**Kick-off: toothed belt linear axis, 1000 mm stroke**

Our customer makes automation components and sells them through dealers to builders of small assembly and test machines. They need a compact belt-driven axis, sold without motor, 4000 a year. Works cost should stay below €150.

**Duty**
- Carry 4.3 kg at 15 m/s² and up to 1.2 m/s, with 75 N feed force. The motors give useful torque up to 1200 rpm, and the input is limited to 0.716 N m.
- Bear 600 N downward on the load face, and 300 N sideways at rest.
- Run 5000 km at 600 N downward without greasing. Repeat within 0.15 mm.
- Survive homing and a stalled motor against either end of travel.

**Size**
- Axes lie side by side at 50 mm pitch with their motors fitted.
- Length: stroke plus 190 mm at most. Load face: at most 60 mm above the mounting face. Mass: at most 3.4 kg.
- Supports stand up to 500 mm apart. Sag under 600 N between them: 0.2 mm at most.

**Fixed interfaces**
- Mounting clamps: two grooves underneath, 32.9 mm apart, and grooves along the sides.
- Load: four M4 on 34 × 42 mm, with 4 mm centring holes.
- Motor kit: collar 32 mm across and 6 mm high, with a V groove and a 22 mm bore. The axis brings one half of a size 16 jaw coupling: two 60° jaws between diameters 10 and 15 mm, tips 13.8 mm above the collar's face.
- Air: G1/8, for sealing air or suction.
- The dealers' magnetic switches, held outside against the side, must detect the carriage.

**Environment and service**
- Indoors, IP40 along the whole stroke.
- Dealers replace belts on site. They must manage with ordinary keys, leaving the axis clamped to its machine and the motor in place.

Please come back with a layout, the load cases and an honest list of what falls short.

## Design

**What the brief fixes before I draw anything**

1.2 m/s at 1200 rpm is 20 turns a second, so one turn must feed 60 mm. That gives a pitch radius of 60/2π = 9.55 mm, and 0.716 N m there is 75 N. The torque limit therefore leaves nothing for friction. The payload takes nearly all of it: (4.3 + about 0.17 kg of moving parts) × 15 = 67 N. An estimated 0.075 N m of idle drag takes another 8 N.

The other cases are 600 N down, 300 N sideways at the load face, and a 75 N stall against either end.

**Where the motor can go**

At 50 mm pitch a motor cannot stand out sideways. A belt lying flat needs a horizontal shaft, so its motor would do just that, or need a bevel gear. I turn the shaft upright and stand the belt on edge. The motor kit sits on top, and the carriage's 11 mm neck rises between the two belt spans through an 18 mm slot.

The stack from the mounting face is rail seat at 8 mm, top of the runner block at 21, belt centre at 32, top of the frame at 45 and load face at 54.

**Frame and guide**

The frame is an extruded 6063 open U, 45 × 45 mm. Extrusion gives the clamping grooves, screw ports and tensioner ledges at no extra work. I estimate its second moment at 136,000 mm⁴. Simply supported, the sag is 600 × 500³ / (48 × 70,000 × 136,000) = 0.16 mm.

The guide is a bought size 12 ball rail with one long block, lubricated for life. A size 15 rail weighs about 0.4 kg more per metre and would take the axis from 3.10 to about 3.5 kg, over the limit. The side load acts 40 mm above the raceways, so 300 N makes 12 N m of roll. A long block of this size should hold about 38 N m at rest.

The rail's seat and one datum edge are milled through the slot, because an extruded face is not straight enough for a ball rail.

**Belt, pulleys and pretension**

I choose a 2 mm pitch belt with round teeth, 10 mm wide, with glass cords. Thirty teeth give the 60 mm. Each span is tensioned to 75 N. The worst case is the carriage at the motor end, driven away from it: the short span then loses 75 × 0.97 = 73 N and keeps 2 N. That leaves nothing for a setting error, cold or a belt that settles, so before release I must work out a pretension that covers them, and how a dealer sets it. Driven the other way, the same span reaches 148 N and the shaft carries 148 + 73 = 221 N.

The shaft runs in a 10 × 19 × 5 bearing below and a 10 × 22 × 6 above. The lower one takes 221 × 13.5 / 23.8 = 125 N, against a usual rating of about 1.7 kN. The upper bearing is located by a shoulder and a retaining ring; the lower one floats.

One sintered stainless ring serves as both pulleys. Its bore is ground to press onto the shaft, or to take the idler's two 13 mm bearings. One turned flange serves in all four places. Both choices follow from the cost aim: one die set and one bar program instead of two each.

**A belt that a dealer can change**

A closed belt would mean taking the ends of the axis apart. I use an open belt. A U-shaped web in the drive housing and a U-shaped wall on the idler's fork turn its end round the pulleys as it is pushed through. Each end is then clamped to the carriage by a toothed zinc wedge, which goes in from above under one M3 screw. Seven teeth hold at most 148 N, or 21 N each.

The idler's fork slides on ledges in the frame. An M5 screw in the end cap draws it against the belt, with 5 mm of adjustment.

**Closing a metre of slot**

A bellows that folds to a tenth of its length takes about 100 mm at each end, more than the length limit allows. A 0.1 mm stainless strip takes none. It lies on two magnetic tapes and climbs 7 mm over the carriage on radii of 60 and 50 mm. Bending stress is 195,000 × 0.1 / (2 × 50) = 195 MPa; I allow 240, since a free strip does not follow the radii exactly. Two acetal deflectors lift it, and curved shoes under the carriage's cover lay it down again.

**Carriage**

The carriage is die-cast A380, with the load pads and the block's seat milled parallel. Sideways load bends its ribbed neck: 300 N × 28 mm on ribs 9 mm wide in all and 11 deep is about 46 MPa. Under 600 N down, the deck sees about 47 MPa across its screw access holes.

**End pieces**

Drive housing and idler cap are die-cast too. Milling the housing's rooms, web and screw bosses from solid 4000 times a year would work against the €150; casting leaves only bores, top face, collar, slots and threads to machine. Collar and bearing seats are turned in one setting, so the motor kit is true to the shaft.

**Ends of travel**

One rubber buffer sits on an angle screwed to the rail's seat, the other on a post of the drive housing. If the idler's fork carried a buffer, each belt adjustment would shift the end of travel. A 75 N stall bends the angle to about 32 MPa, in its 3.5 mm foot.

The shortest frame that holds the rail would let the cover come within about 4 mm of the drive housing, where it could crush a finger. Frame and buffer post are therefore 24 mm longer, which makes the post 29 mm long. The gap of 28 mm leaves a finger 25 mm even with the 3 mm buffer squeezed flat.

**Switches, air and cables**

Two magnets under the carriage's wings work the outside switches; I expect 4 to 6 mT there. The G1/8 port is in the idler cap, closed by a plug. The axis has no cables of its own.

**Assembly and service**

1. Tapes, rail and end stop go into the frame, then block and carriage run on from the motor end.
2. The tensioner slides in from the other end, and the drive housing comes on with its shaft set already fitted. The cap follows.
3. The belt is threaded, clamped and tensioned.
4. Deflectors, strip and cover go on while both strip ends are free; then the ends are clamped.
5. The coupling hub goes on last.

For a new belt the payload, cover and strip come off. Motor, end pieces and mounting clamps stay.

**Check against the brief**

- Stroke 1000 mm: met, with no reserve. The drive's limits must lie inside it.
- Length: met, stroke plus 189 mm of 190. Pitch: met by the bare axis, 45 mm wide in 50, but only 5 mm is left between two axes for switches and their brackets. Motor and kit must keep within 50 mm too; the sizes of all these parts must be checked before release. Load face: met, 54 mm of 60. Mass: met, 3.10 kg of 3.4.
- 1.2 m/s at 1200 rpm: met by the 60 mm feed.
- 75 N at 0.716 N m: missed at the load. The belt gets 75 N, the load at most 67 N after friction. The full 75 N needs at least 0.79 N m. Question to the buyer before release: may the input limit rise to that plus friction under load, or are 67 N and slightly less than 15 m/s² enough? More torque also needs a tighter belt, with shaft and clamps worked out again; the model has them for 0.716 N m only.
- 4.3 kg at 15 m/s²: missed slightly; a test must show by how much. Idle drag alone uses up the margin, and friction under load comes on top. A higher input limit would cure this too.
- 600 N down and 300 N sideways at rest: carriage stresses are low, at most about 47 MPa for either load against a yield of about 160; the guide is to be tested.
- 5000 km at 600 N down without greasing: to be tested. For that life I would allow only about 94 N sideways at the load face, with no other load. A tall or overhung payload shortens it too.
- Sag: 0.16 mm calculated; to be tested.
- Repeatability, IP40 and switch signal: to be tested.
- Homing and stall: to be tested. The buffers are not meant for a crash at speed.
- Clamps, load pattern, motor kit and air port: met as drawn, with base grooves 32.9 mm apart, M4 on 34 × 42 mm, a 32 mm collar 6 mm high, jaw tips 13.8 mm above it, and G1/8.
- Belt change: met in layout, with hexagon keys 1.3 and 2.5 and a T25 key; to be tried by hand.
- €150: not costed; parts and assembly must be priced at 4000 a year before release. The shared pulley and flange, cast end pieces and bought guide serve it.

One hazard stays with the user: an overhanging payload can still crush a finger at the ends of travel, and needs the user's guard.

design.py (build123d, millimetres) builds the pieces and their assembly, and ends with product, the parts list, where each made piece names the folder of its shop programs. Its other words: bodies: what moves as one, the first standing still; joins: how the copies of a body hold; joints: a tree, each at 0 in the pose drawn; flexible: thin and springy; stops: copies that meet at the end of a range; couples: gears, screws, belts and cables; order: each copy with the way it comes from, and how far; show: about six seconds of the product at work; stands: false if it is held, hung or bolted down; mounted: what a wall, door or bench holds; bends: pressed aside as the other moves; in_place: wound, tied or threaded where it sits; carries: the load of its use; yearly: how many are made in a year; spec: the ratings, loads, sizes and flows of such a product; tools: tool points with their payload. Part 1 of 2:

FILE: design.py
"""Toothed belt axis, size 45, 1000 mm stroke. x across, y from the idler cap to the drive end, z up."""
import math

from build123d import *


# ---- Main sizes
STROKE = 1000
LENGTH = STROKE + 189  # leaves a finger 25 between cover and drive housing, even with the buffer squeezed flat
CAP_T, HOUSING_L = 7, 52
PROFILE_L = LENGTH - CAP_T - HOUSING_L
HOUSING_Y = LENGTH - HOUSING_L
WIDTH, HEIGHT = 45, 45
END_W, END_Z0, END_Z1 = 44, 0.5, 49
END_SCREW_X, END_SCREW_ZS = 18, (11.6, 39.6)
END_SCREWS = [(s * END_SCREW_X, z) for z in END_SCREW_ZS for s in (-1, 1)]
SLIDE_Y = 226  # where the slide stands along the stroke
SLIDE_FIRST = 75  # middle of the slide at the idler end of the stroke
SHAFT_AT = 31  # from the housing's joint face
SHAFT_Y = HOUSING_Y + SHAFT_AT
IDLER_Y = 30

# ---- Threads: tap drill, pitch, clearance hole
TAP_DRILL = {2: 1.6, 2.5: 2.05, 3: 2.5, 4: 3.3, 5: 4.2}
PITCH = {2: 0.4, 2.5: 0.45, 3: 0.5, 4: 0.7, 5: 0.8}
CLEAR = {2: 2.2, 3: 3.4, 5: 5.5}
LEAD_IN = 0.3
# The fastening screws go in with removable thread locker: M3 at 1 N m, the 12.9 hub screw at 0.5, set screws at 0.12.
# Screws as thread and length
CAP_SCREW, HOUSING_SCREW, BLOCK_SCREW, TENSION_SCREW = (3, 14), (3, 60), (3, 5), (5, 12)
RAIL_SCREW, CLAMP_SCREW, IDLER_SCREW, HUB_SCREW, SET_SCREW = (3, 8), (3, 16), (3, 18), (2, 6), (2.5, 3)

# ---- Belt and pulleys: round teeth of form 2GT, 2 mm pitch, 30 teeth, 60 mm a turn
BELT_PITCH, TEETH, BELT_W, BELT_Z = 2, 30, 10, 32
PITCH_R = BELT_PITCH * TEETH / (2 * math.pi)
TIP_R = PITCH_R - 0.254
BELT_BACK = TIP_R + 0.63
TOOTH_H, TOOTH_R = 0.75, 0.555
GROOVE_H, GROOVE_R, GROOVE_FLARE, GROOVE_TIP_R = 0.78, 0.58, 8, 0.15
PULLEY_W, PULLEY_BORE = 11, 12.99  # ground to 13 M6: it takes the drive shaft, or the idler's two bearings
PULLEY_Z0, PULLEY_Z1 = BELT_Z - PULLEY_W / 2, BELT_Z + PULLEY_W / 2
FLANGE_D, FLANGE_T, FLANGE_BORE, FLANGE_FLARE = 20.4, 0.8, 10.1, 0.15
SPIGOT_D, SPIGOT_L = 13.02, 1.5
FLANGE_H = FLANGE_T + SPIGOT_L

# ---- Profile
CORNER_R, EDGE_R = 1.2, 0.4
BAND_Z0, BAND_Z1, BAND_DEPTH = 12.5, 33, 0.25
SIDE_GROOVES = ((6.1, 3.7), (24.5, 5))  # height, mouth
BASE_GROOVE_X, BASE_GROOVE_W = 16.45, 3.7
FLUTE_X, FLUTE_W, FLUTE_DEPTH = 6, 2.9, 0.4
SENSOR_GROOVE_X, SENSOR_GROOVE_W = 17.6, 2.8
GROOVE_DEPTH, GROOVE_TAPER = 2, 0.5
STRIP_BED_W, STRIP_Z = 26.6, 44.6
SLOT_W, LIP_Z = 18, 42.2
TAPE_X, TAPE_W, TAPE_T = 11.5, 2.5, 1.2
WALL_X, FLOOR_Z, PORT_WALL_X = 18.9, 3.2, 15.5
LEDGE_X, LEDGE_Z, LEDGE_T = 14, 18.4, 1.6  # ribs that carry the idler fork
SEAT_W, SEAT_Z, SEAT_EDGE, SEAT_STOCK = 15, 8, 1.2, 0.5  # rail seat with one datum edge, both milled
PORT_SLIT, PORT_THREAD = 1.3, 12
PILOT_PLAY = 0.3  # a side, between the extrusion and the pilots of cap and housing

# ---- Size 12 miniature ball guide with a long block that is lubricated for life
RAIL_W, RAIL_H, RAIL_Y, RAIL_L = 12, 8, 42, 1070
RAIL_PITCH, RAIL_END, RAIL_UNDER_HEAD = 25, 10, 3.5
RAIL_HOLES = [RAIL_END + k * RAIL_PITCH for k in range((RAIL_L - 2 * RAIL_END) // RAIL_PITCH + 1)]
RAIL_THREAD, RAIL_DRILL = 5.4, 6.2
BLOCK_W, BLOCK_L, BLOCK_STEEL_L, BLOCK_Z0, BLOCK_H = 27, 45.4, 32.4, 3, 13
BLOCK_HOLES = [(x, y) for x in (-10, 10) for y in (-10, 10)]
BLOCK_THREAD = 3.5
BLOCK_TOP = SEAT_Z + BLOCK_H

# ---- Idler cap
CAP_DRAFT, CORE_DRAFT = 1.8, 4
POCKET_W, POCKET_DEPTH = 6.4, 2.8
TENSION_BORE_D, TENSION_MOUTH_D, TENSION_DEPTH = 8.8, 10.1, 4
PORT_Z, PORT_D, PORT_PITCH, PORT_DRILL = 12.3, 9.728, 0.907, 8.8  # G1/8 air port, ISO 228
PLUG_L, PLUG_SUNK, PLUG_HEX = 6, 0.4, 5  # its 1:16 taper wedges it in the port; drawn straight
LUG_W, LUG_TOP, LUG_FROM, LUG_L = 29, 49.5, 2, 6
CAP_SET_X, CAP_SET_Y = 8, 10
CAP_EDGE_R = 0.4
CAP_WALL, CAP_BOSS_D = 3, 14

# ---- Drive housing
HOUSING_BREAK = 0.5
HOUSING_BORE_D, HOUSING_MOUTH_D = 6, 6.6
COLLAR_D, COLLAR_H, COLLAR_BORE = 32, 6, 22  # motor interface V32
VEE_Z, VEE_W, VEE_R = 52.4, 2.8, 0.8
KEY_SLOT_W, KEY_SLOT_Z, KEY_SLOT_ANGLE = 8, 50.8, 210
KIT_PIN_AT, KIT_PIN_D, KIT_PIN_DEPTH = (-9.5, 12), 4, 4
HOUSING_SET_X, HOUSING_SET_Y = 6, 3.3
HOUSING_DRAFT, END_WALL, SCREW_PAD = 1.45, 3, 7
ROOM_W, ROOM_Z0, ROOM_Z1, RELIEF_R = 39, 3, 42, 2.75  # at the joint face
SHELF_Z0, SHELF_Z1 = LEDGE_Z + PILOT_PLAY, 23.7
KEEL_W, KEEL_Z = 8, 16.7  # the rib under the shelf that backs the buffer
BORE_END = KEEL_Z - 2
GUIDE_R, GUIDE_T, GUIDE_FLARE = 11.2, 1, 20  # the web that leads the belt's end round the pulley
STRIP_SLOT_H, STRIP_SLOT_DEPTH = 1.5, 6.5
UPPER_SHOULDER_D, LOWER_SHOULDER_D, LOWER_FLOAT = 20.7, 16.5, 0.2
UPPER_SEAT_D, LOWER_SEAT_D = 22.01, 19.01  # both H7: the upper bearing locates between shoulder and ring, the lower floats
RING_GROOVE_D, RING_GROOVE_W, RING_T = 23, 1.1, 1  # DIN 472, 22 x 1
STOCK = 0.4  # on the faces of castings that are machined

# ---- Drive shaft: bearings as bore, outside, width, outside of the inner ring
UPPER_BEARING, LOWER_BEARING, IDLER_BEARING = (10, 22, 6, 13.8), (10, 19, 5, 12.9), (5, 13, 4, 7.6)
JOURNAL_D, STUB_D, PULLEY_SEAT_D = 10.004, 7.99, 13.01  # ground to 10 k5 for bearings of clearance C3, 8 g6 and 13 m6
RELIEF_W, RELIEF_DEPTH, CENTRE_D = 1, 0.2, 2.5
SPACER_D, SPACER_BORE, SPACER_L = 13, 10.1, 2.7
LOWER_Z = PULLEY_Z0 - FLANGE_H - LOWER_BEARING[2]
LOWER_FLOOR = LOWER_Z - LOWER_FLOAT
UPPER_Z = PULLEY_Z1 + FLANGE_H + SPACER_L
RING_Z = UPPER_Z + UPPER_BEARING[2]
HUB_Z, STUB_L = 50, 8

# ---- Coupling hub, from its underside: diameter and top of each step
HUB_STEPS = ((16.5, 6.5), (15.2, 8.2), (13.7, 11.2), (15.2, 13.5))
JAW_D, JAW_BORE, JAW_TOP, JAW_ANGLE, JAW_CHAMFER = 15, 10, 18.8, 60, 0.7
JAW_GROOVE_D, JAW_GROOVE_Z, JAW_GROOVE_W, JAW_ROOT_R = 14.2, 16.8, 1, 0.5
HUB_SLIT = 0.6
HUB_BORE = 8
HUB_SCREW_Y, HUB_SCREW_Z, HUB_SEAT_X, HUB_SEAT_D = -6, 3.3, -2.8, 4

# ---- Idler: the tension screw draws the fork along the profile, up to 3 further or 2 less, for 75 N a span
FORK_Y, FORK_FRONT, FORK_LEAD = 10, 5, 2.5  # its back; its front, from the idler's axis; the lead-in of its corners
FORK_W, FORK_TOP, FORK_FLOOR, FORK_WALL, FORK_DRAFT = 2 * (WALL_X - PILOT_PLAY), LIP_Z - 0.5, 25, 3, 2.5
FORK_ROOM_R, FORK_LUG_W, FORK_BOSS_D = FLANGE_D / 2 + 0.5, 9, 8.5
IDLER_Z0 = PULLEY_Z0 + SPIGOT_L  # the inner rings are clamped between the fork's boss and the pin's head
IDLER_Z1 = IDLER_Z0 + 2 * IDLER_BEARING[2]
PIN_D, PIN_BORE, PIN_HEAD_D, PIN_HEAD_T, PIN_PILOT = 4.99, 3.2, 7.5, 1.2, 2.5  # 5 g6, a push fit in the bearings and the fork
PIN_HOLE, PIN_HOLE_DEPTH = 5, 3  # reamed H7

# ---- Slide
PAD_X, PAD_W, PAD_L, PAD_TOP, PAD_EDGE = 17, 6, 50, 54, 0.3
MOUNT_Y, CENTRING_D, CENTRING_DEPTH = 21, 4, 2  # four M4 on 34 x 42, centring holes 4 H8
DOWEL_Y, DOWEL_D, DOWEL_DEPTH = 10, 2, 4
TAB_X, TAB_L, TAB_TOP = 21.9, 22, 50
SLIDE_DRAFT, RIB_DRAFT = 1.5, 4.5
DECK_Z0, DECK_Z1, DECK_L = 45.2, 49.3, 30
BODY_L, BODY_W, WEB_T = 60, 11, 3.4
NOSE_L, NOSE_Z = 5, 17
FOOT_L, FOOT_W, FOOT_Z0, FOOT_Z1 = 34, 30, 19.7, 24.8  # as cast
SEAT_L, DATUM_L = BODY_L - 2 * NOSE_L - 0.6, 23  # the block's seat, and the edge that lines the slide up with it
BLOCK_SCREW_Z, ACCESS_D = BLOCK_TOP + 2, 6  # the heads are sunk clear of the belt
WEB_POCKET = (1.5, 12.5, 44)  # from, to, top
HOOK_Y, HOOK_L, HOOK_Z, HOOK_X, HOOK_PLAY = 15.5, 4, 47.2, 19.7, 0.25
# The magnets' field lies along the travel: 4 to 6 mT at a switch that its bracket holds against the profile's side, under the upper groove
MAGNET_D, MAGNET_T, MAGNET_X, MAGNET_Z = 4, 3, 18.5, 45.9
MAGNETS = [(s * MAGNET_X, 0) for s in (-1, 1)]
DOWELS = [(s * PAD_X, -s * DOWEL_Y) for s in (-1, 1)]

# ---- Belt clamps: a toothed wedge, screwed down through the profile's slot, presses each belt end against a wall of the slide
CLAMP_X, CLAMP_Y, CLAMP_TEETH = 4.5, 23, 7  # the screws; teeth that each wedge holds
CLAMP_L = CLAMP_TEETH * BELT_PITCH
CLAMP_SCREWS = [(CLAMP_X, s * CLAMP_Y) for s in (-1, 1)]
CLAMP_Z0, CLAMP_H = PULLEY_Z0, PULLEY_W
BACKING_X, BACKING_T, BACKING_ROOT_R = BELT_BACK - 0.08, 4, 0.5  # at the belt's middle: it is squeezed until the wedge seats on its floor
CLAMP_GROOVE_H = 1.1  # deeper than the belt's teeth, so that the squeezed rubber has room
CLAMP_END, CLAMP_DRAFT = 0.4, 1  # the wedge's ends stand out to make its outer teeth whole
RAMP_X, RAMP_ANGLE, RAMP_BACK = 1.5, 10, -3.8  # foot and lean of the wall behind the wedge, and its far side
KEY_W, KEY_T, KEY_PLAY = 4, 1.2, 0.15  # the wedge's tongue takes the belt's pull

# ---- Slide cover
COVER_L, COVER_W, COVER_Z0, COVER_TOP = 67.5, 42.8, 45.5, 53.3
COVER_NOSE_W, COVER_NOSE_OUT, COVER_NOSE_R, COVER_EDGE_R = 28.8, 1, 2.5, 0.7
COVER_WALL, COVER_SIDE, COVER_DRAFT, COVER_PLAY = 1.2, 1.1, 0.7, 0.3
SHOE_FROM, SHOE_RIBS, SHOE_PITCH, SHOE_RIB_T = 27.5, 7, 4, 1.05  # the shoes that lay the strip down

# ---- Cover strip: precision-slit coil with dressed edges
STRIP_W, STRIP_T = 26, 0.1  # the bow bends it to 240 MPa at most
STRIP_Y0, STRIP_Y1 = CAP_T + 0.5, HOUSING_Y + STRIP_SLOT_DEPTH - 0.5
BOW_RISE, CREST_R, HOLLOW_R = 7, 60, 50  # its way through the slide: over the deflectors and under the cover's shoes
BOW_ANGLE = math.degrees(math.acos(1 - BOW_RISE / (CREST_R + HOLLOW_R + STRIP_T)))
BOW_RUN = (CREST_R + HOLLOW_R + STRIP_T) * math.sin(math.radians(BOW_ANGLE))
STRIP_CLAMP_L, STRIP_CLAMP_T, STRIP_CLAMP_R = 5, 1.2, 1
DEFLECTOR_Y, DEFLECTOR_L = BLOCK_HOLES[-1][1], 7.4  # its pegs stand in the deck's access holes
PEG_D, PEG_L, PEG_BORE = 5.8, 2.5, 3.4

# ---- Buffers, and the stop that carries one of them on the rail's seat
BUFFER_Z, BUFFER_D, BUFFER_H, BUFFER_HOLE, BUFFER_STEM, BUFFER_STEM_D = 20.2, 6, 3, 2.5, 3.5, 2.9
BUFFER_HOLE_DEPTH = 6  # the housing's blind hole has room for the stem, which grows longer as it is squeezed
IDLER_BUFFER_Y = SLIDE_FIRST - BODY_L / 2 - BUFFER_H
DRIVE_BUFFER_Y = SLIDE_FIRST + STROKE + BODY_L / 2 + BUFFER_H
POST_L = HOUSING_Y - DRIVE_BUFFER_Y
STOP_L, STOP_T, STOP_TOP = 22, 4, 24
STOP_HOLES = (-18, -9)  # from its face

UP = (Align.CENTER, Align.CENTER, Align.MIN)
DOWN = (Align.CENTER, Align.CENTER, Align.MAX)


def tan(degrees):
    return math.tan(math.radians(degrees))


def section(y, way):
    """The plane across the axis at y, facing +y or -y, with z upward."""
    return Plane(origin=(0, y, 0), x_dir=(-way, 0, 0), z_dir=(0, way, 0))


def level(z, way=1):
    """The level plane at z, facing up or down."""
    return Plane(origin=(0, 0, z), x_dir=(1, 0, 0), z_dir=(0, 0, way))


def box_points(u0, u1, v0, v1):
    return [(u0, v0), (u1, v0), (u1, v1), (u0, v1)]


def drilled(d, depth, thread=0, thread_depth=0):
    """A drilled hole with its point, from z = 0 downward, and the thread tapped into it."""
    mouth = [(thread / 2, 0), (thread / 2, -thread_depth), (d / 2, -thread_depth)] if thread else [(d / 2, 0)]
    with BuildPart(mode=Mode.PRIVATE) as hole:
        with BuildSketch(Plane.XZ):
            Polygon((0, 0), *mouth, (d / 2, -depth), (0, -depth - d / 2 / tan(70)), align=None)
        revolve(axis=Axis.Z)
    return hole.part


def countersunk(d, depth):
    """A plain hole or thread with its lead-in, from z = 0 downward."""
    return turned([(0, 0.5), (d / 2 + LEAD_IN + 0.5, 0.5), (d / 2, -LEAD_IN), (d / 2, -depth), (0, -depth)])


def turned(points):
    """A body of revolution about z, from its outline of (radius, z)."""
    with BuildPart(mode=Mode.PRIVATE) as body:
        with BuildSketch(Plane.XZ):
            Polygon(*points, align=None)
        revolve(axis=Axis.Z)
    return body.part


# ================================================================ Frame

def profile_section():
    """The section as extruded: an open U with four screw ports, clamping grooves and the stock for the rail's seat."""
    side, band, low, high = WIDTH / 2, WIDTH / 2 - BAND_DEPTH, *END_SCREW_ZS
    with BuildSketch() as half:
        Polygon((0, 0), (side, 0), (side, BAND_Z0), (band, BAND_Z0), (band, BAND_Z1), (side, BAND_Z1), (side, HEIGHT),
                (STRIP_BED_W / 2, HEIGHT), (STRIP_BED_W / 2, STRIP_Z), (SLOT_W / 2, STRIP_Z), (SLOT_W / 2, LIP_Z),
                (PORT_WALL_X, LIP_Z), (PORT_WALL_X, high - 2.5), (WALL_X, high - 4),
                (WALL_X, LEDGE_Z), (LEDGE_X, LEDGE_Z), (LEDGE_X, LEDGE_Z - LEDGE_T), (WALL_X, LEDGE_Z - LEDGE_T),
                (WALL_X, low + 3), (PORT_WALL_X, low + 2.5), (PORT_WALL_X, low - 2.5), (WALL_X - 1, low - 4),
                (WALL_X - 1, FLOOR_Z + 1), (LEDGE_X, FLOOR_Z + 1), (LEDGE_X - 1, FLOOR_Z),
                (SEAT_W / 2, FLOOR_Z), (SEAT_W / 2, SEAT_Z + SEAT_STOCK), (0, SEAT_Z + SEAT_STOCK), align=None)
        fillet([v for v in half.vertices() if v.X == side and v.Y in (0, HEIGHT)], CORNER_R)
        for z, mouth in SIDE_GROOVES:
            x = band if BAND_Z0 < z < BAND_Z1 else side
            Polygon((x, z - mouth / 2), (x, z + mouth / 2), (x - GROOVE_DEPTH, z + mouth / 2 - GROOVE_TAPER),
                    (x - GROOVE_DEPTH, z - mouth / 2 + GROOVE_TAPER), align=None, mode=Mode.SUBTRACT)
        for x, mouth, z, depth, taper in ((BASE_GROOVE_X, BASE_GROOVE_W, 0, GROOVE_DEPTH, GROOVE_TAPER),
                                          (FLUTE_X, FLUTE_W, 0, FLUTE_DEPTH, FLUTE_DEPTH),
                                          (SENSOR_GROOVE_X, SENSOR_GROOVE_W, HEIGHT, -GROOVE_DEPTH, 0)):
            Polygon((x - mouth / 2, z), (x + mouth / 2, z), (x + mouth / 2 - taper, z + depth),
                    (x - mouth / 2 + taper, z + depth), align=None, mode=Mode.SUBTRACT)
        # Every corner between two edges long enough takes the die's radius.
        long_edges = [e for e in half.edges() if e.length > 1.1 and e.geom_type == GeomType.LINE]
        ends = [tuple(v) for e in long_edges for v in e.vertices()]
        fillet([v for v in half.vertices() if ends.count(tuple(v)) == 2 and v.X > 0 and v.Y != SEAT_Z + SEAT_STOCK], EDGE_R)
        Polygon(*box_points(TAPE_X - TAPE_W / 2 - 0.05, TAPE_X + TAPE_W / 2 + 0.05, STRIP_Z - TAPE_T, STRIP_Z), align=None, mode=Mode.SUBTRACT)
        with Locations(*[(END_SCREW_X, z) for z in END_SCREW_ZS]):
            Circle(TAP_DRILL[3] / 2, mode=Mode.SUBTRACT)
            Rectangle(3, PORT_SLIT, align=(Align.MAX, Align.CENTER), mode=Mode.SUBTRACT)
        mirror(about=Plane.YZ)
        Polygon(*box_points(-SEAT_W / 2, SEAT_STOCK - RAIL_W / 2, SEAT_Z, SEAT_Z + SEAT_EDGE), align=None)
    return half.sketch


def seat_holes():
    """Where rail and end stop are screwed down, from the profile's idler end."""
    return [IDLER_BUFFER_Y - CAP_T + y for y in STOP_HOLES] + [RAIL_Y - CAP_T + y for y in RAIL_HOLES]


def make_profile():
    outline = profile_section()
    rail_hole = drilled(TAP_DRILL[3], RAIL_DRILL, 3, RAIL_THREAD)
    with BuildPart() as profile:
        with BuildSketch(section(0, 1)):
            add(outline)
        extrude(amount=PROFILE_L)
        # The seat's floor and its datum edge are milled through the slot
        with BuildSketch(section(0, 1)):
            Polygon(*box_points(-RAIL_W / 2, SEAT_W / 2 + 1, SEAT_Z, SEAT_Z + 2 * SEAT_EDGE), align=None)
        extrude(amount=PROFILE_L, mode=Mode.SUBTRACT)
        with Locations(*[(0, y, SEAT_Z) for y in seat_holes()]):
            add(rail_hole, mode=Mode.SUBTRACT)
        for y, way in ((0, 1), (PROFILE_L, -1)):
            with BuildSketch(section(y, way)):
                with Locations(*END_SCREWS):
                    Circle(3 / 2)
            extrude(amount=PORT_THREAD, mode=Mode.SUBTRACT)
    return profile.part


def cap_casting():
    """The idler cap as it leaves the die, which parts at the joint face."""
    lug_z0 = STRIP_Z + STRIP_SLOT_H + 0.1
    screw_hole = turned([(0, 0), (CLEAR[3] / 2 + 0.3, 0), (CLEAR[3] / 2, -CAP_T + POCKET_DEPTH), (0, -CAP_T + POCKET_DEPTH)])
    tension_hole = turned([(0, 0), (TENSION_MOUTH_D / 2, 0), (TENSION_BORE_D / 2 + 0.25, -0.4), (TENSION_BORE_D / 2, -TENSION_DEPTH),
                           (CLEAR[5] / 2 + 0.2, -TENSION_DEPTH), (CLEAR[5] / 2, -CAP_T), (0, -CAP_T)])
    port_core = turned([(0, 0), (PORT_DRILL / 2 - 0.2, 0), (PORT_DRILL / 2 - 0.7, -CAP_T), (0, -CAP_T)])
    # Lug over the strip, on both sides of the parting
    with BuildPart(mode=Mode.PRIVATE) as lug:
        for way, reach in ((-1, CAP_T - LUG_FROM), (1, LUG_L)):
            with BuildSketch(section(CAP_T, way)):
                with Locations((0, (lug_z0 + LUG_TOP + 0.1) / 2)):
                    RectangleRounded(LUG_W + 0.2, LUG_TOP + 0.1 - lug_z0, 0.6)
            extrude(amount=reach, taper=CAP_DRAFT)
        fillet(lug.edges().group_by(Axis.Y)[0], 0.3)
    with BuildPart() as cap:
        with BuildSketch(section(CAP_T, -1)):
            with Locations((0, (END_Z0 + END_Z1) / 2)):
                RectangleRounded(END_W + 0.2, END_Z1 - END_Z0 + 0.2, CORNER_R + 0.1)
        extrude(amount=CAP_T, taper=CAP_DRAFT)
        # Screw pockets, open to the sides
        with BuildSketch(section(0, 1)):
            with Locations(*[(x + math.copysign(4, x), z) for x, z in END_SCREWS]):
                SlotCenterToCenter(8, POCKET_W)
        extrude(amount=POCKET_DEPTH, taper=CORE_DRAFT, mode=Mode.SUBTRACT)
        fillet(cap.faces().sort_by(Axis.Y)[0].edges(), CAP_EDGE_R)
        add(lug.part)
        # Pilot in the profile's slot, and anvil of the strip's clamp
        with BuildSketch(section(CAP_T, 1)):
            with Locations((0, (ROOM_Z1 + STRIP_Z) / 2)):
                RectangleRounded(SLOT_W - 2 * PILOT_PLAY, STRIP_Z - ROOM_Z1, 0.6)
        extrude(amount=LUG_L, taper=CAP_DRAFT)
        chamfer(cap.edges().group_by(Axis.Y)[-1], LEAD_IN)
        # Cored out from behind, round the bosses
        with BuildSketch(section(CAP_T, -1)) as pockets:
            Polygon(*box_points(1.5, ROOM_W / 2, ROOM_Z0 + 0.5, ROOM_Z1 - 0.5), align=None)
            with Locations((0, PORT_Z), (0, BELT_Z)):
                Circle(CAP_BOSS_D / 2, mode=Mode.SUBTRACT)
            with Locations(*[(END_SCREW_X + 2, z) for z in END_SCREW_ZS]):
                SlotCenterToCenter(4, POCKET_W + 4, mode=Mode.SUBTRACT)
            fillet(pockets.vertices(), 1)
            mirror(about=Plane.YZ)
        extrude(amount=CAP_T - CAP_WALL, taper=CORE_DRAFT, mode=Mode.SUBTRACT)
        fillet(cap.edges().filter_by_position(Axis.Y, CAP_WALL - 0.01, CAP_WALL + 0.01), 0.6)
        with Locations(section(CAP_T, 1)):
            with Locations(*END_SCREWS):
                add(screw_hole, mode=Mode.SUBTRACT)
        with Locations(section(0, -1)):
            with Locations((0, BELT_Z)):
                add(tension_hole, mode=Mode.SUBTRACT)
            with Locations((0, PORT_Z)):
                add(port_core, mode=Mode.SUBTRACT)
    return cap.part


def make_idler_cap():
    casting, set_hole = cap_casting(), countersunk(SET_SCREW[0], LUG_TOP - STRIP_Z - STRIP_SLOT_H)
    with BuildPart() as cap:
        add(casting)
        with BuildSketch(section(0, 1)):
            with Locations((0, PORT_Z)):
                Circle(PORT_D / 2)
        extrude(amount=CAP_T, mode=Mode.SUBTRACT)
        with Locations(*[(s * CAP_SET_X, CAP_SET_Y, LUG_TOP) for s in (-1, 1)]):
            add(set_hole, mode=Mode.SUBTRACT)
    return cap.part


def housing_core():
    """The steel that forms both bearing bores."""
    top = END_Z1 + COLLAR_H + 1
    steps = ((COLLAR_BORE, top, UPPER_Z + STOCK), (UPPER_SHOULDER_D, UPPER_Z + STOCK, ROOM_Z1 - 2),
             (LOWER_BEARING[1], SHELF_Z1 + 2, LOWER_FLOOR + STOCK), (LOWER_SHOULDER_D, LOWER_FLOOR + STOCK, BORE_END))
    outline = [point for d, z1, z0 in steps for point in ((d / 2 - 0.3, z1), (d / 2 - 0.3 - (z1 - z0) * tan(2.5), z0))]
    return turned([(0, top), *outline, (0, BORE_END)])


def housing_casting():
    """The drive housing as cast, joint face at y = 0: slides form its four long faces, a core its two rooms."""
    bore_core = housing_core()
    screw_hole = turned([(0, 0), (HOUSING_MOUTH_D / 2, 0), (HOUSING_BORE_D / 2 + 0.05, -0.25), (HOUSING_BORE_D / 2 - 0.1, -POCKET_DEPTH),
                         (CLEAR[3] / 2 + 0.3, -POCKET_DEPTH), (CLEAR[3] / 2, -SCREW_PAD - 0.5), (0, -SCREW_PAD - 0.5)])
    # A web at the belt's height is cut away to a flared U, which turns the belt's end round the pulley when it is threaded
    with BuildPart(mode=Mode.PRIVATE) as belt_way:
        with BuildSketch(section(0, 1)):
            with Locations((0, (SHELF_Z1 + ROOM_Z1) / 2)):
                RectangleRounded(ROOM_W, ROOM_Z1 - SHELF_Z1, 3)
        extrude(amount=HOUSING_L - END_WALL, taper=HOUSING_DRAFT)
        with BuildSketch() as funnel:
            apex = SHAFT_AT + GUIDE_R / math.sin(math.radians(GUIDE_FLARE))
            Polygon((0, apex), (-apex * tan(GUIDE_FLARE), 0), (apex * tan(GUIDE_FLARE), 0), align=None)
            fillet(funnel.vertices().sort_by(Axis.Y)[-1], GUIDE_R)
        extrude(amount=ROOM_Z1, mode=Mode.INTERSECT)
    with BuildPart() as housing:
        with Locations((0, HOUSING_L / 2, END_Z0)):
            Box(END_W, HOUSING_L, END_Z1 + STOCK - END_Z0, align=UP)
        chamfer([e for e in housing.edges() if e.center().Z < END_Z1 and e.center().Y > 0], HOUSING_BREAK)
        with BuildSketch(level(END_Z1 + STOCK)):
            with Locations((0, SHAFT_AT)):
                Circle(COLLAR_D / 2 + STOCK + 0.2)
        extrude(amount=COLLAR_H - STOCK, taper=2.5)
        fillet(housing.edges().filter_by(GeomType.CIRCLE).sort_by(Axis.Z)[0], 0.6)
        # Belt room above and empty room below the shelf of the lower bearing
        with BuildSketch(section(0, 1)):
            for z0, z1 in ((ROOM_Z0, SHELF_Z0), (SHELF_Z1, BELT_Z - GUIDE_T / 2), (BELT_Z + GUIDE_T / 2, ROOM_Z1)):
                with Locations((0, (z0 + z1) / 2)):
                    RectangleRounded(ROOM_W, z1 - z0, 3)
        extrude(amount=HOUSING_L - END_WALL, taper=HOUSING_DRAFT, mode=Mode.SUBTRACT)
        fillet(housing.edges().filter_by_position(Axis.Y, HOUSING_L - END_WALL - 0.01, HOUSING_L - END_WALL + 0.01), 1)
        add(belt_way.part, mode=Mode.SUBTRACT)
        with BuildSketch(section(0, 1)):
            with Locations((0, KEEL_Z + 1.5)):
                RectangleRounded(KEEL_W, 3, 1)
        extrude(amount=HOUSING_L - END_WALL + 1, taper=-HOUSING_DRAFT)
        with BuildSketch(section(0, 1)):
            with Locations(*END_SCREWS):
                Circle(RELIEF_R)
        extrude(amount=HOUSING_L - SCREW_PAD, taper=HOUSING_DRAFT, mode=Mode.SUBTRACT)
        with BuildSketch(section(HOUSING_L - END_WALL + 1, -1)):
            with Locations(*[(x - math.copysign(0.5, x), z) for x, z in END_SCREWS]):
                Circle(4.2)
        extrude(amount=SCREW_PAD - END_WALL + 1, taper=CORE_DRAFT)
        # Shelf and keel run on as the pilot in the profile, and as the post that backs the buffer
        for wide, z0, z1 in ((2 * (WALL_X - PILOT_PLAY), SHELF_Z0, SHELF_Z1), (KEEL_W, KEEL_Z, BUFFER_Z + 1)):
            with BuildSketch(section(0, -1)):
                with Locations((0, (z0 + z1) / 2)):
                    RectangleRounded(wide, z1 - z0, 1)
            extrude(amount=POST_L, taper=1)
        chamfer(housing.edges().group_by(Axis.Y)[0], LEAD_IN)
        with Locations((0, SHAFT_AT, 0)):
            add(bore_core, mode=Mode.SUBTRACT)
        with Locations(section(HOUSING_L, 1)):
            with Locations(*END_SCREWS):
                add(screw_hole, mode=Mode.SUBTRACT)
    return housing.part


def make_drive_housing():
    casting = housing_casting()
    top, rim, bore, seat = END_Z1 + COLLAR_H, COLLAR_D / 2, UPPER_SEAT_D / 2, LOWER_SEAT_D / 2
    set_hole = countersunk(SET_SCREW[0], END_Z1 - STRIP_Z - STRIP_SLOT_H / 2)
    pin_hole, buffer_hole = drilled(KIT_PIN_D, KIT_PIN_DEPTH), drilled(BUFFER_HOLE, BUFFER_HOLE_DEPTH)
    with BuildPart() as housing:
        add(casting)
        # Turned in one setting: top face, collar with its V groove, both bearing seats and the ring's groove
        with BuildSketch(Plane.XZ.offset(-SHAFT_AT)) as cut:
            Polygon((0, BORE_END), (LOWER_SHOULDER_D / 2, BORE_END), (LOWER_SHOULDER_D / 2, LOWER_FLOOR), (seat, LOWER_FLOOR),
                    (seat, SHELF_Z1 + 0.2), (UPPER_SHOULDER_D / 2, SHELF_Z1 + 0.2 + UPPER_SHOULDER_D / 2 - seat),
                    (UPPER_SHOULDER_D / 2, UPPER_Z), (bore, UPPER_Z), (bore, RING_Z), (RING_GROOVE_D / 2, RING_Z),
                    (RING_GROOVE_D / 2, RING_Z + RING_GROOVE_W), (bore, RING_Z + RING_GROOVE_W), (bore, top - 0.4), (bore + 0.9, top + 0.5),
                    (rim - 0.8, top + 0.5), (rim, top - 0.3), (rim, VEE_Z + VEE_W / 2), (rim - VEE_W / 2, VEE_Z), (rim, VEE_Z - VEE_W / 2),
                    (rim, END_Z1), (HOUSING_L, END_Z1), (HOUSING_L, top + 1), (0, top + 1), align=None)
            fillet([v for v in cut.vertices() if math.isclose(v.Y, VEE_Z)], VEE_R)
        revolve(axis=Axis((0, SHAFT_AT, 0), (0, 0, 1)), mode=Mode.SUBTRACT)
        # Slot for the key of the hub's clamp screw
        with Locations(Location((0, SHAFT_AT, KEY_SLOT_Z), (0, 0, KEY_SLOT_ANGLE))):
            Box(COLLAR_D, KEY_SLOT_W, COLLAR_H, align=(Align.MIN, Align.CENTER, Align.MIN), mode=Mode.SUBTRACT)
        with Locations((*KIT_PIN_AT, END_Z1)):
            add(pin_hole, mode=Mode.SUBTRACT)
        # Slot and set screws for the end of the cover strip
        with BuildSketch(section(0, 1)):
            with Locations((0, STRIP_Z + STRIP_SLOT_H / 2)):
                SlotCenterToCenter(STRIP_W + 0.2, STRIP_SLOT_H)
        extrude(amount=STRIP_SLOT_DEPTH, mode=Mode.SUBTRACT)
        with Locations(*[(s * HOUSING_SET_X, HOUSING_SET_Y, END_Z1) for s in (-1, 1)]):
            add(set_hole, mode=Mode.SUBTRACT)
        with Locations(section(-POST_L, -1)):
            with Locations((0, BUFFER_Z)):
                add(buffer_hole, mode=Mode.SUBTRACT)
    return housing.part


def make_cover_strip():
    """Flat when free. It is drawn with the elastic bow that the slide gives it where it stands."""
    with BuildPart() as strip:
        with BuildSketch(Plane.YZ):
            with BuildLine():
                ends = []
                for lift in (0, STRIP_T):
                    run = Line((STRIP_Y0, STRIP_Z + lift), (SLIDE_Y - BOW_RUN, STRIP_Z + lift))
                    rise = JernArc(run @ 1, (1, 0), HOLLOW_R + STRIP_T - lift, BOW_ANGLE)
                    crest = JernArc(rise @ 1, rise % 1, CREST_R + lift, -2 * BOW_ANGLE)
                    fall = JernArc(crest @ 1, crest % 1, HOLLOW_R + STRIP_T - lift, BOW_ANGLE)
                    ends += [run @ 0, Line(fall @ 1, (STRIP_Y1, STRIP_Z + lift)) @ 1]
                Line(ends[0], ends[2])
                Line(ends[1], ends[3])
            make_face()
        extrude(amount=STRIP_W / 2, both=True)
    return strip.part


def make_strip_clamp():
    with BuildPart() as clamp:
        with BuildSketch():
            RectangleRounded(STRIP_CLAMP_L, STRIP_W, STRIP_CLAMP_R)
        extrude(amount=STRIP_CLAMP_T)
    return clamp.part


def make_buffer():
    """Seat at z = 0; the stem is squeezed into its hole."""
    stem = BUFFER_STEM_D / 2
    with BuildPart() as buffer:
        with BuildSketch(Plane.XZ) as outline:
            Polygon((0, -BUFFER_STEM), (stem - 0.4, -BUFFER_STEM), (stem, 0.7 - BUFFER_STEM), (stem, 0), (BUFFER_D / 2, 0),
                    (BUFFER_D / 2 - 0.4, BUFFER_H), (0, BUFFER_H), align=None)
            fillet(outline.vertices().group_by(Axis.Y)[-1].sort_by(Axis.X)[-1], 0.8)
        revolve(axis=Axis.Z)
    return buffer.part


def stop_section():
    """The end stop's extruded section, as (y, z) from its face."""
    with BuildSketch() as stop:
        Polygon((0, SEAT_Z), (0, STOP_TOP), (-STOP_T, STOP_TOP), (-STOP_T, SEAT_Z + RAIL_UNDER_HEAD),
                (-STOP_L, SEAT_Z + RAIL_UNDER_HEAD), (-STOP_L, SEAT_Z), align=None)
        fillet([v for v in stop.vertices() if v.X == -STOP_T and v.Y < STOP_TOP], 2)
        fillet([v for v in stop.vertices() if v.X == -STOP_L or v.X == 0 or v.Y == STOP_TOP], EDGE_R)
    return stop.sketch


def make_end_stop():
    """An angle on the rail's seat, against the datum edge and the rail's end: it ends the stroke wherever the fork is set."""
    outline = stop_section()
    with BuildPart() as stop:
        with BuildSketch(Plane.YZ):
            add(outline)
        extrude(amount=RAIL_W / 2, both=True)
        with Locations(*[(0, y, SEAT_Z) for y in STOP_HOLES]):
            Cylinder(CLEAR[3] / 2, RAIL_UNDER_HEAD, align=UP, mode=Mode.SUBTRACT)
        with BuildSketch(section(0, -1)):
            with Locations((0, BUFFER_Z)):
                Circle(BUFFER_HOLE / 2)
        extrude(amount=STOP_T, mode=Mode.SUBTRACT)
    return stop.part


# ================================================================ Drive and idler

def belt_groove(depth):
    """A 2GT groove in an edge on x = 0, open toward +x: a round floor, and flanks that flare as they leave it."""
    flare, centre = math.radians(GROOVE_FLARE), GROOVE_R - depth
    x, y = centre - GROOVE_R * math.sin(flare), GROOVE_R * math.cos(flare)
    mouth = y + (0.3 - x) * tan(GROOVE_FLARE)
    with BuildSketch(mode=Mode.PRIVATE) as groove:
        with BuildLine():
            ThreePointArc((x, y), (-depth, 0), (x, -y))
            Polyline((x, -y), (0.3, -mouth), (0.3, mouth), (x, y))
        make_face()
    return groove.sketch


def pulley_section():
    """30 grooves with rounded tips between them, one half a pitch from +x."""
    groove = belt_groove(GROOVE_H)
    with BuildSketch(mode=Mode.PRIVATE) as teeth:
        Circle(TIP_R)
        with PolarLocations(TIP_R, TEETH, start_angle=180 / TEETH):
            add(groove, mode=Mode.SUBTRACT)
        fillet([v for v in teeth.vertices() if math.isclose(math.hypot(v.X, v.Y), TIP_R, abs_tol=0.001) and abs(v.Y) > 0.001], GROOVE_TIP_R)
    return teeth.sketch


def toothed_ring(bore):
    teeth = pulley_section()
    with BuildPart() as ring:
        with BuildSketch():
            add(teeth)
            Circle(bore / 2, mode=Mode.SUBTRACT)
        extrude(amount=PULLEY_W)
    return ring.part


def make_pulley():
    """One sintered ring serves as drive pulley and as idler pulley."""
    ring = toothed_ring(PULLEY_BORE)
    with BuildPart() as pulley:
        add(ring)
        chamfer([e for e in pulley.edges().filter_by(GeomType.CIRCLE) if math.isclose(e.radius, PULLEY_BORE / 2)], LEAD_IN)
    return pulley.part


def make_pulley_flange():
    """Flat face at z = 0, rim flared on both sides. In the idler the spigot is pressed in and holds the outer rings; on the drive shaft it points to a bearing."""
    bore, rim, spigot = FLANGE_BORE / 2, FLANGE_D / 2, SPIGOT_D / 2
    with BuildPart() as flange:
        with BuildSketch(Plane.XZ):
            Polygon((bore, 0), (TIP_R, 0), (rim, FLANGE_FLARE), (rim, FLANGE_T - FLANGE_FLARE), (TIP_R, FLANGE_T), (spigot, FLANGE_T),
                    (spigot, FLANGE_H - LEAD_IN), (spigot - LEAD_IN, FLANGE_H), (bore + LEAD_IN, FLANGE_H), (bore, FLANGE_H - LEAD_IN), align=None)
        revolve(axis=Axis.Z)
    return flange.part


def make_drive_shaft():
    """Ground between its centre holes; a relief lies at each shoulder of the pulley's seat."""
    journal, seat, stub, top = JOURNAL_D / 2, PULLEY_SEAT_D / 2, STUB_D / 2, HUB_Z + STUB_L
    neck, centre = journal - RELIEF_DEPTH, CENTRE_D / 2 / tan(30)
    with BuildPart() as shaft:
        with BuildSketch(Plane.XZ):
            Polygon((0, LOWER_Z + centre), (CENTRE_D / 2, LOWER_Z), (journal - 0.4, LOWER_Z), (journal, LOWER_Z + 0.4),
                    (journal, PULLEY_Z0 - RELIEF_W), (neck, PULLEY_Z0 - RELIEF_W), (neck, PULLEY_Z0), (seat, PULLEY_Z0),
                    (seat, PULLEY_Z1 - LEAD_IN), (seat - LEAD_IN, PULLEY_Z1), (neck, PULLEY_Z1), (neck, PULLEY_Z1 + RELIEF_W), (journal, PULLEY_Z1 + RELIEF_W),
                    (journal, HUB_Z - LEAD_IN), (journal - LEAD_IN, HUB_Z), (stub, HUB_Z), (stub, top - 0.5), (stub - 0.5, top),
                    (CENTRE_D / 2, top), (0, top - centre), align=None)
        revolve(axis=Axis.Z)
    return shaft.part


def make_spacer():
    with BuildPart() as spacer:
        Cylinder(SPACER_D / 2, SPACER_L, align=UP)
        Cylinder(SPACER_BORE / 2, SPACER_L, align=UP, mode=Mode.SUBTRACT)
        chamfer(spacer.edges().group_by(Axis.Z)[-1].sort_by(SortBy.RADIUS)[0], LEAD_IN)
    return spacer.part


def make_coupling_hub():
    """Clamping hub of a jaw coupling, size 16; the motor kit brings its mate and the spider."""
    outline, z = [(HUB_BORE / 2 + 0.3, 0)], 0
    for d, top in HUB_STEPS:
        outline += [(d / 2, z), (d / 2, top)]
        z = top
    jaw, neck, clamp_top = JAW_D / 2, JAW_GROOVE_D / 2, HUB_STEPS[1][1]
    outline += [(jaw, z), (jaw, JAW_GROOVE_Z), (neck, JAW_GROOVE_Z), (neck, JAW_GROOVE_Z + JAW_GROOVE_W), (jaw, JAW_GROOVE_Z + JAW_GROOVE_W),
                (jaw, JAW_TOP - JAW_CHAMFER), (jaw - JAW_CHAMFER, JAW_TOP), (JAW_BORE / 2 + JAW_CHAMFER, JAW_TOP), (JAW_BORE / 2, JAW_TOP - JAW_CHAMFER),
                (JAW_BORE / 2, clamp_top), (HUB_BORE / 2, clamp_top), (HUB_BORE / 2, 0.3)]
    with BuildPart() as hub:
        with BuildSketch(Plane.XZ):
            Polygon(*outline, align=None)
        revolve(axis=Axis.Z)
        # The gaps between the jaws: four radial flanks, rounded at the root and chamfered at the tip
        for turn, way in ((JAW_ANGLE / 2, 1), (-JAW_ANGLE / 2, -1), (180 + JAW_ANGLE / 2, 1), (180 - JAW_ANGLE / 2, -1)):
            with BuildSketch(Plane.YZ.rotated((0, 0, turn))) as gap:
                Polygon((0, z), (way * JAW_D / 2 + way, z), (way * JAW_D / 2 + way, JAW_TOP), (-way * JAW_CHAMFER, JAW_TOP),
                        (0, JAW_TOP - JAW_CHAMFER), align=None)
                fillet([v for v in gap.vertices() if (v.X, v.Y) == (0, z)], JAW_ROOT_R)
            extrude(amount=JAW_D, mode=Mode.SUBTRACT)
        Box(HUB_SLIT, JAW_D, z, align=(Align.CENTER, Align.MAX, Align.MIN), mode=Mode.SUBTRACT)
        # Seat, clearance hole and thread of the clamp screw
        for d, x, reach in ((HUB_SEAT_D, HUB_SEAT_X, -JAW_D), (CLEAR[2], 0, -JAW_D), (2, 0, JAW_D)):
            with BuildSketch(Plane.YZ.offset(x)):
                with Locations((HUB_SCREW_Y, HUB_SCREW_Z)):
                    Circle(d / 2)
            extrude(amount=reach, mode=Mode.SUBTRACT)
    return hub.part


def fork_casting():
    """The fork as cast, about the idler's axis: a sledge for the profile's ledges, and a U that nests the wheel and leads the belt round it."""
    back, base, high = FORK_Y - IDLER_Y, FORK_FLOOR - LEDGE_Z, FORK_TOP - FORK_FLOOR
    with BuildPart() as fork:
        with BuildSketch(level(LEDGE_Z)) as plan:
            Polygon(*box_points(-FORK_W / 2, FORK_W / 2, back - base * tan(CAP_DRAFT), FORK_FRONT), align=None)
            chamfer(plan.vertices().group_by(Axis.Y)[-1], FORK_LEAD)
            fillet(plan.vertices(), 1.5)
        extrude(amount=base, taper=CAP_DRAFT)
        fillet(fork.edges().group_by(Axis.Z)[-1], 0.4)
        with BuildSketch(level(FORK_FLOOR)) as wall:
            for radius, mode in ((FORK_ROOM_R + FORK_WALL + 0.4, Mode.ADD), (FORK_ROOM_R, Mode.SUBTRACT)):
                Circle(radius, mode=mode)
                Rectangle(2 * radius, 2 * radius, align=(Align.CENTER, Align.MIN), mode=mode)
            split(bisect_by=section(FORK_FRONT - 1, -1))
            fillet(wall.vertices().group_by(Axis.Y)[-1], 1)
        extrude(amount=high, taper=FORK_DRAFT)
        # Lug for the tension screw, and boss for the pin
        with BuildSketch(level(FORK_FLOOR - 0.5)) as lug:
            Polygon(*box_points(-FORK_LUG_W / 2 - 0.2, FORK_LUG_W / 2 + 0.2, back, -FORK_ROOM_R - 1), align=None)
            fillet(lug.vertices(), 1)
        extrude(amount=BELT_Z + FORK_LUG_W / 2 - FORK_FLOOR + 0.5, taper=CAP_DRAFT)
        with Locations((0, 0, FORK_FLOOR)):
            Cone(FORK_BOSS_D / 2, PIN_HEAD_D / 2 - 0.1, IDLER_Z0 + STOCK - FORK_FLOOR, align=UP)
        fillet([e for e in fork.edges().filter_by_position(Axis.Z, FORK_FLOOR - 0.01, FORK_FLOOR + 0.01)
                if math.hypot(e.center().X, e.center().Y) < FORK_ROOM_R + FORK_WALL + 1 and e.center().Y < 0.1], 0.5)
        # Cored out from below, round the boss
        with BuildSketch(level(LEDGE_Z)) as pocket:
            Polygon(*box_points(FORK_WALL - FORK_W / 2, FORK_W / 2 - FORK_WALL, back + FORK_WALL - 0.5, FORK_FRONT - FORK_WALL), align=None)
            Circle(FORK_BOSS_D / 2 - 0.25, mode=Mode.SUBTRACT)
            fillet([v for v in pocket.vertices() if abs(v.X) > 1], 1.5)
        extrude(amount=base - FORK_WALL, taper=CORE_DRAFT, mode=Mode.SUBTRACT)
        fillet(fork.edges().filter_by_position(Axis.Z, FORK_FLOOR - FORK_WALL - 0.01, FORK_FLOOR - FORK_WALL + 0.01), 0.8)
    return fork.part


def make_idler_fork():
    casting, pin_hole = fork_casting(), countersunk(PIN_HOLE, PIN_HOLE_DEPTH + 0.5)
    with BuildPart() as fork:
        add(casting)
        with Locations((0, 0, IDLER_Z0)):
            Cylinder(FORK_BOSS_D / 2, 2 * STOCK, align=UP, mode=Mode.SUBTRACT)
            add(pin_hole, mode=Mode.SUBTRACT)
            Cylinder(IDLER_SCREW[0] / 2, IDLER_Z0, align=DOWN, mode=Mode.SUBTRACT)
        with BuildSketch(section(FORK_Y - IDLER_Y, 1)):
            with Locations((0, BELT_Z)):
                Circle(TENSION_SCREW[0] / 2)
        extrude(amount=IDLER_Y - FORK_Y - FORK_ROOM_R + 1, mode=Mode.SUBTRACT)
    return fork.part


def make_idler_pin():
    """A hollow axle, its head on z = 0: the screw through it clamps the inner rings on the fork's boss."""
    bore, pin, head, end = PIN_BORE / 2, PIN_D / 2, PIN_HEAD_D / 2, IDLER_Z0 - IDLER_Z1 - PIN_PILOT
    with BuildPart() as axle:
        with BuildSketch(Plane.XZ):
            Polygon((bore, end), (pin - LEAD_IN, end), (pin, end + LEAD_IN), (pin, 0), (head, 0), (head, PIN_HEAD_T), (bore, PIN_HEAD_T), align=None)
        revolve(axis=Axis.Z)
    return axle.part


# ================================================================ Slide

def wing_plane(x):
    """Height of the wings' underside, which rises outward by the draft."""
    return DECK_Z0 + abs(x) * tan(SLIDE_DRAFT)


def backing_x(z):
    """The face of the wall behind the belt, which leans by its draft."""
    return BACKING_X + (z - BELT_Z) * tan(SLIDE_DRAFT)


def ramp_x(z):
    return RAMP_X - (z - CLAMP_Z0) * tan(RAMP_ANGLE)


def wedge_back(play):
    """The room in front of a clamp's ramp, with the groove for the wedge's tongue; floor at z = 0."""
    with BuildPart(mode=Mode.PRIVATE) as room:
        for z in (-1, CLAMP_H + 1):
            x, key, reach = ramp_x(CLAMP_Z0 + z), KEY_W / 2 + play + z * tan(SLIDE_DRAFT), CLAMP_L
            with BuildSketch(level(z)):
                Polygon((x, -reach), (BELT_BACK + 1, -reach), (BELT_BACK + 1, reach), (x, reach), (x, key + 0.3),
                        (x - KEY_T - play, key), (x - KEY_T - play, -key), (x, -key - 0.3), align=None)
        loft(ruled=True)
    return room.part

def slide_casting():
    """The slide as cast: two die halves part in its middle plane, and a slide from above forms deck, pads and the clamps' walls."""
    end, neck, backing = BODY_L / 2, DECK_L / 2, backing_x(CLAMP_Z0)
    spread, room = (PAD_TOP - DECK_Z0) * tan(SLIDE_DRAFT), wedge_back(KEY_PLAY)
    # Sole with a stop nose at each end; it is wider where it carries the clamps
    with BuildPart(mode=Mode.PRIVATE) as sole:
        with BuildSketch(Plane.YZ) as side:
            half = [(end - NOSE_L, FOOT_Z0), (end - NOSE_L, NOSE_Z), (end, NOSE_Z), (end, CLAMP_Z0 + 2)]
            Polygon(*half, *[(-y, z) for y, z in reversed(half)], align=None)
            fillet([v for v in side.vertices() if v.Y < CLAMP_Z0], 1)
        extrude(amount=BODY_W / 2, taper=CAP_DRAFT)
        mirror(about=Plane.YZ)
        with BuildSketch(Plane.YZ):
            with Locations(*[(s * (neck + end) / 2, FOOT_Z0 + 0.4) for s in (-1, 1)]):
                RectangleRounded(end - neck, 2 * (CLAMP_Z0 - FOOT_Z0), 1, align=(Align.CENTER, Align.MIN))
        extrude(amount=backing + BACKING_T + BACKING_ROOT_R + 0.1, taper=CAP_DRAFT)
        split(bisect_by=level(CLAMP_Z0), keep=Keep.BOTTOM)
    # Each clamp's two walls: a ramp, and the backing for the belt
    with BuildPart(mode=Mode.PRIVATE) as walls:
        with BuildSketch():
            Polygon(*box_points(RAMP_BACK, RAMP_X + 1, -CLAMP_L / 2 - 1.5, CLAMP_L / 2 - 0.5), align=None)
        extrude(amount=CLAMP_H, taper=SLIDE_DRAFT)
        add(room, mode=Mode.SUBTRACT)
        with BuildSketch():
            with Locations((backing + BACKING_T / 2, 0)):
                RectangleRounded(BACKING_T, CLAMP_L - 1, 0.6)
        extrude(amount=CLAMP_H, taper=SLIDE_DRAFT)
    with BuildPart() as slide:
        # Deck, mounting pad and side tab
        for x0, x1, long, top in ((-1, PAD_X, DECK_L, DECK_Z1), (PAD_X - PAD_W / 2 - spread, PAD_X + PAD_W / 2 + spread, PAD_L + 2 * spread, PAD_TOP + STOCK),
                                  (PAD_X, TAB_X, TAB_L, TAB_TOP)):
            with BuildSketch(level(DECK_Z0)):
                with Locations(((x0 + x1) / 2, 0)):
                    RectangleRounded(x1 - x0, long, 0.8)
            extrude(amount=top - DECK_Z0, taper=SLIDE_DRAFT)
        fillet(slide.edges().filter_by_position(Axis.Z, DECK_Z1 - 0.01, DECK_Z1 + 0.01).filter_by(Axis.Y).sort_by(Axis.X)[-1], 0.5)
        split(bisect_by=Plane.YZ)
        split(bisect_by=Plane(origin=(0, 0, DECK_Z0), z_dir=(-tan(SLIDE_DRAFT), 0, 1)))
        # Recesses for the cover's hooks
        with Locations(*[(HOOK_X - 0.2, s * HOOK_Y, HOOK_Z + HOOK_PLAY) for s in (-1, 1)]):
            Box(2, HOOK_L + 1, 3, align=(Align.MIN, Align.CENTER, Align.MAX), mode=Mode.SUBTRACT)
        # Ribbed neck, and the foot on the runner block
        with BuildSketch(Plane.YZ):
            half = [(neck + 0.8, FOOT_Z1 - 1), (neck - 0.1, DECK_Z0 + 1)]
            Polygon(*half, *[(-y, z) for y, z in reversed(half)], align=None)
        extrude(amount=BODY_W / 2, taper=CAP_DRAFT)
        with BuildSketch(Plane.YZ):
            with Locations((0, (FOOT_Z0 + FOOT_Z1) / 2)):
                RectangleRounded(FOOT_L, FOOT_Z1 - FOOT_Z0, 1)
        extrude(amount=FOOT_W / 2, taper=CAP_DRAFT)
        mirror(about=Plane.YZ)
        add(sole.part)
        with Locations((0, CLAMP_Y, CLAMP_Z0)):
            clamp = add(walls.part)
        mirror(clamp, about=Plane.XZ)
        # Each backing is rounded at its root, below the belt's edge
        floors = slide.edges().filter_by_position(Axis.Z, CLAMP_Z0 - 0.01, CLAMP_Z0 + 0.01).filter_by(Axis.Y)
        fillet(floors.filter_by_position(Axis.X, backing - 0.01, backing + 0.01), BACKING_ROOT_R)
        y0, y1, top = WEB_POCKET
        for way in (-1, 1):
            with BuildSketch(Plane(origin=(way * BODY_W / 2, 0, 0), x_dir=(0, -way, 0), z_dir=(-way, 0, 0))):
                with Locations(*[(s * (y0 + y1) / 2, (FOOT_Z1 + 0.2 + top) / 2) for s in (-1, 1)]):
                    RectangleRounded(y1 - y0, top - FOOT_Z1 - 0.2, 1.2)
            extrude(amount=(BODY_W - WEB_T) / 2, taper=RIB_DRAFT, mode=Mode.SUBTRACT)
            floor = slide.edges().filter_by_position(Axis.X, way * WEB_T / 2 - 0.01, way * WEB_T / 2 + 0.01)
            fillet(floor.filter_by(Plane.YZ).filter_by_position(Axis.Y, -y1, y1), 0.6)
    return slide.part


def make_slide():
    casting = slide_casting()
    dowel_hole, mount_hole, centring_hole = drilled(DOWEL_D, DOWEL_DEPTH), countersunk(4, PAD_TOP - DECK_Z0), countersunk(CENTRING_D, CENTRING_DEPTH)
    with BuildPart() as slide:
        add(casting)
        # Milled parallel: the pads, and the seat for the runner block with its datum edge
        split(bisect_by=level(PAD_TOP), keep=Keep.BOTTOM)
        chamfer(slide.edges().group_by(Axis.Z)[-1], PAD_EDGE)
        with BuildSketch(level(BLOCK_TOP)):
            Rectangle(FOOT_W + 2, SEAT_L)
            with Locations((BLOCK_W / 2, 0)):
                Rectangle(FOOT_W, DATUM_L, align=(Align.MIN, Align.CENTER), mode=Mode.SUBTRACT)
        extrude(amount=NOSE_Z - BLOCK_TOP, mode=Mode.SUBTRACT)
        with Locations(*[(s * PAD_X, t * MOUNT_Y, PAD_TOP) for s in (-1, 1) for t in (-1, 1)]):
            add(mount_hole, mode=Mode.SUBTRACT)
        with Locations(*[(s * PAD_X, 0, PAD_TOP) for s in (-1, 1)]):
            add(centring_hole, mode=Mode.SUBTRACT)
        with Locations(*[(x, y, PAD_TOP) for x, y in DOWELS]):
            add(dowel_hole, mode=Mode.SUBTRACT)
        # The driver reaches the block's screws through the deck
        with Locations(*[(x, y, BLOCK_SCREW_Z) for x, y in BLOCK_HOLES]):
            Cylinder(ACCESS_D / 2, PAD_TOP, align=UP, mode=Mode.SUBTRACT)
            Cylinder(CLEAR[3] / 2, BLOCK_SCREW_Z - BLOCK_TOP, align=DOWN, mode=Mode.SUBTRACT)
        with Locations(*[(x, y, MAGNET_Z + MAGNET_T) for x, y in MAGNETS]):
            Cylinder(MAGNET_D / 2 + 0.05, 4, align=DOWN, mode=Mode.SUBTRACT)
        with Locations(*[(x, y, CLAMP_Z0) for x, y in CLAMP_SCREWS]):
            Cylinder(CLAMP_SCREW[0] / 2, CLAMP_Z0 - BLOCK_TOP, align=DOWN, mode=Mode.SUBTRACT)
    return slide.part


def cover_windows():
    """The steel that forms the windows for the pads, and through them the tops of the hooks."""
    with BuildPart(mode=Mode.PRIVATE) as windows:
        with BuildSketch(level(COVER_TOP + 1, -1)):
            with Locations((-PAD_X, 0), (PAD_X, 0)):
                RectangleRounded(PAD_W + 2 * COVER_PLAY + 0.2, PAD_L + 2 * COVER_PLAY + 0.2, 0.8)
        extrude(amount=COVER_TOP + 1 - HOOK_Z, taper=COVER_DRAFT)
    return windows.part


def cover_notches():
    """The steel that forms the notches with which the cover sits on the slide's tabs."""
    with BuildPart(mode=Mode.PRIVATE) as notches:
        with BuildSketch(level(COVER_Z0)):
            with Locations((-COVER_W / 2, 0), (COVER_W / 2, 0)):
                Rectangle(4, TAB_L + COVER_PLAY)
        extrude(amount=TAB_TOP - COVER_Z0, taper=SLIDE_DRAFT)
    return notches.part


def cover_shoe():
    """Ribs and a lip across the strip's whole width, their soles curved like the hollow of its bow and rounded at both ends."""
    end, roof = COVER_L / 2, COVER_TOP - COVER_WALL + 0.2
    with BuildPart(mode=Mode.PRIVATE) as shoe:
        with BuildSketch(level(roof, -1)):
            with Locations((0, -(SHOE_FROM + end) / 2 + 0.8)):
                with GridLocations(SHOE_PITCH, 0, SHOE_RIBS, 1):
                    Rectangle(SHOE_RIB_T, end - SHOE_FROM - 0.2)
        extrude(amount=roof - STRIP_Z, taper=0.5)
        with BuildSketch(level(COVER_Z0, -1)):
            with Locations((0, COVER_WALL / 2 - end)):
                Rectangle(STRIP_W, COVER_WALL)
        extrude(amount=COVER_Z0 - STRIP_Z, taper=COVER_DRAFT)
        with BuildSketch(Plane.YZ) as sole:
            Polygon((SHOE_FROM, STRIP_Z), (end + 0.1, STRIP_Z), (end + 0.1, roof), (SHOE_FROM - 0.2, roof), align=None)
            with Locations((BOW_RUN, STRIP_Z + STRIP_T + HOLLOW_R)):
                Circle(HOLLOW_R, mode=Mode.INTERSECT)
            inner, outer = sole.vertices().filter_by_position(Axis.Y, STRIP_Z, roof - 1).sort_by(Axis.X)
            fillet(inner, 1)
            fillet(outer, 0.5)
        extrude(amount=STRIP_W, both=True, mode=Mode.INTERSECT)
    return shoe.part


def make_slide_cover():
    windows, notches, shoe = cover_windows(), cover_notches(), cover_shoe()
    high, inner = COVER_TOP - COVER_Z0, COVER_W / 2 - COVER_SIDE
    blocks_l = COVER_L - 2 * COVER_NOSE_OUT
    with BuildPart(mode=Mode.PRIVATE) as nose:
        with BuildSketch(level(COVER_Z0)):
            Rectangle(COVER_W, COVER_L)
        extrude(amount=high, taper=COVER_DRAFT)
        fillet(nose.edges().group_by(Axis.Z)[-1].filter_by(Axis.X), COVER_NOSE_R)
        with BuildSketch(level(COVER_Z0)) as plan:
            Rectangle(COVER_NOSE_W + 0.4, COVER_L + 1)
            chamfer(plan.vertices(), 1.2)
        extrude(amount=high + 1, taper=COVER_DRAFT, mode=Mode.INTERSECT)
    with BuildPart(mode=Mode.PRIVATE) as nose_room:
        with BuildSketch(level(COVER_Z0)):
            Rectangle(COVER_NOSE_W - 2 * COVER_WALL + 0.6, COVER_L - 2 * COVER_WALL)
        extrude(amount=high - COVER_WALL, taper=COVER_DRAFT)
        fillet(nose_room.edges().group_by(Axis.Z)[-1].filter_by(Axis.X), COVER_NOSE_R - COVER_WALL)
    with BuildPart(mode=Mode.PRIVATE) as room:
        with BuildSketch(level(COVER_Z0)):
            RectangleRounded(2 * inner, blocks_l - 2 * COVER_WALL, 0.7)
        extrude(amount=high - COVER_WALL, taper=COVER_DRAFT)
        fillet(room.edges().group_by(Axis.Z)[-1], 0.5)
    with BuildPart() as cover:
        with BuildSketch(level(COVER_Z0)):
            RectangleRounded(COVER_W, blocks_l, 1)
        extrude(amount=high, taper=COVER_DRAFT)
        fillet(cover.edges().group_by(Axis.Z)[-1], COVER_EDGE_R)
        with Locations((0, 0, COVER_Z0)):
            Box(COVER_NOSE_W - 0.4, COVER_L, 2 * high, align=UP, mode=Mode.SUBTRACT)
        add(nose.part)
        add([room.part, nose_room.part], mode=Mode.SUBTRACT)
        # Four hooks with a lead-in
        for y in (-HOOK_Y, HOOK_Y):
            with BuildSketch(section(y - HOOK_L / 2, 1)):
                for s in (-1, 1):
                    Polygon((s * (inner + 0.2), COVER_Z0), (s * (inner + 0.2), HOOK_Z), (s * HOOK_X, HOOK_Z), (s * HOOK_X, HOOK_Z - 0.5),
                            (s * inner, COVER_Z0), align=None)
            extrude(amount=HOOK_L)
        add(windows, mode=Mode.SUBTRACT)
        add(notches, mode=Mode.SUBTRACT)
        # A shoe under each end brings the strip down to where the magnetic tapes take it
        with PolarLocations(0, 2):
            add(shoe)
    return cover.part
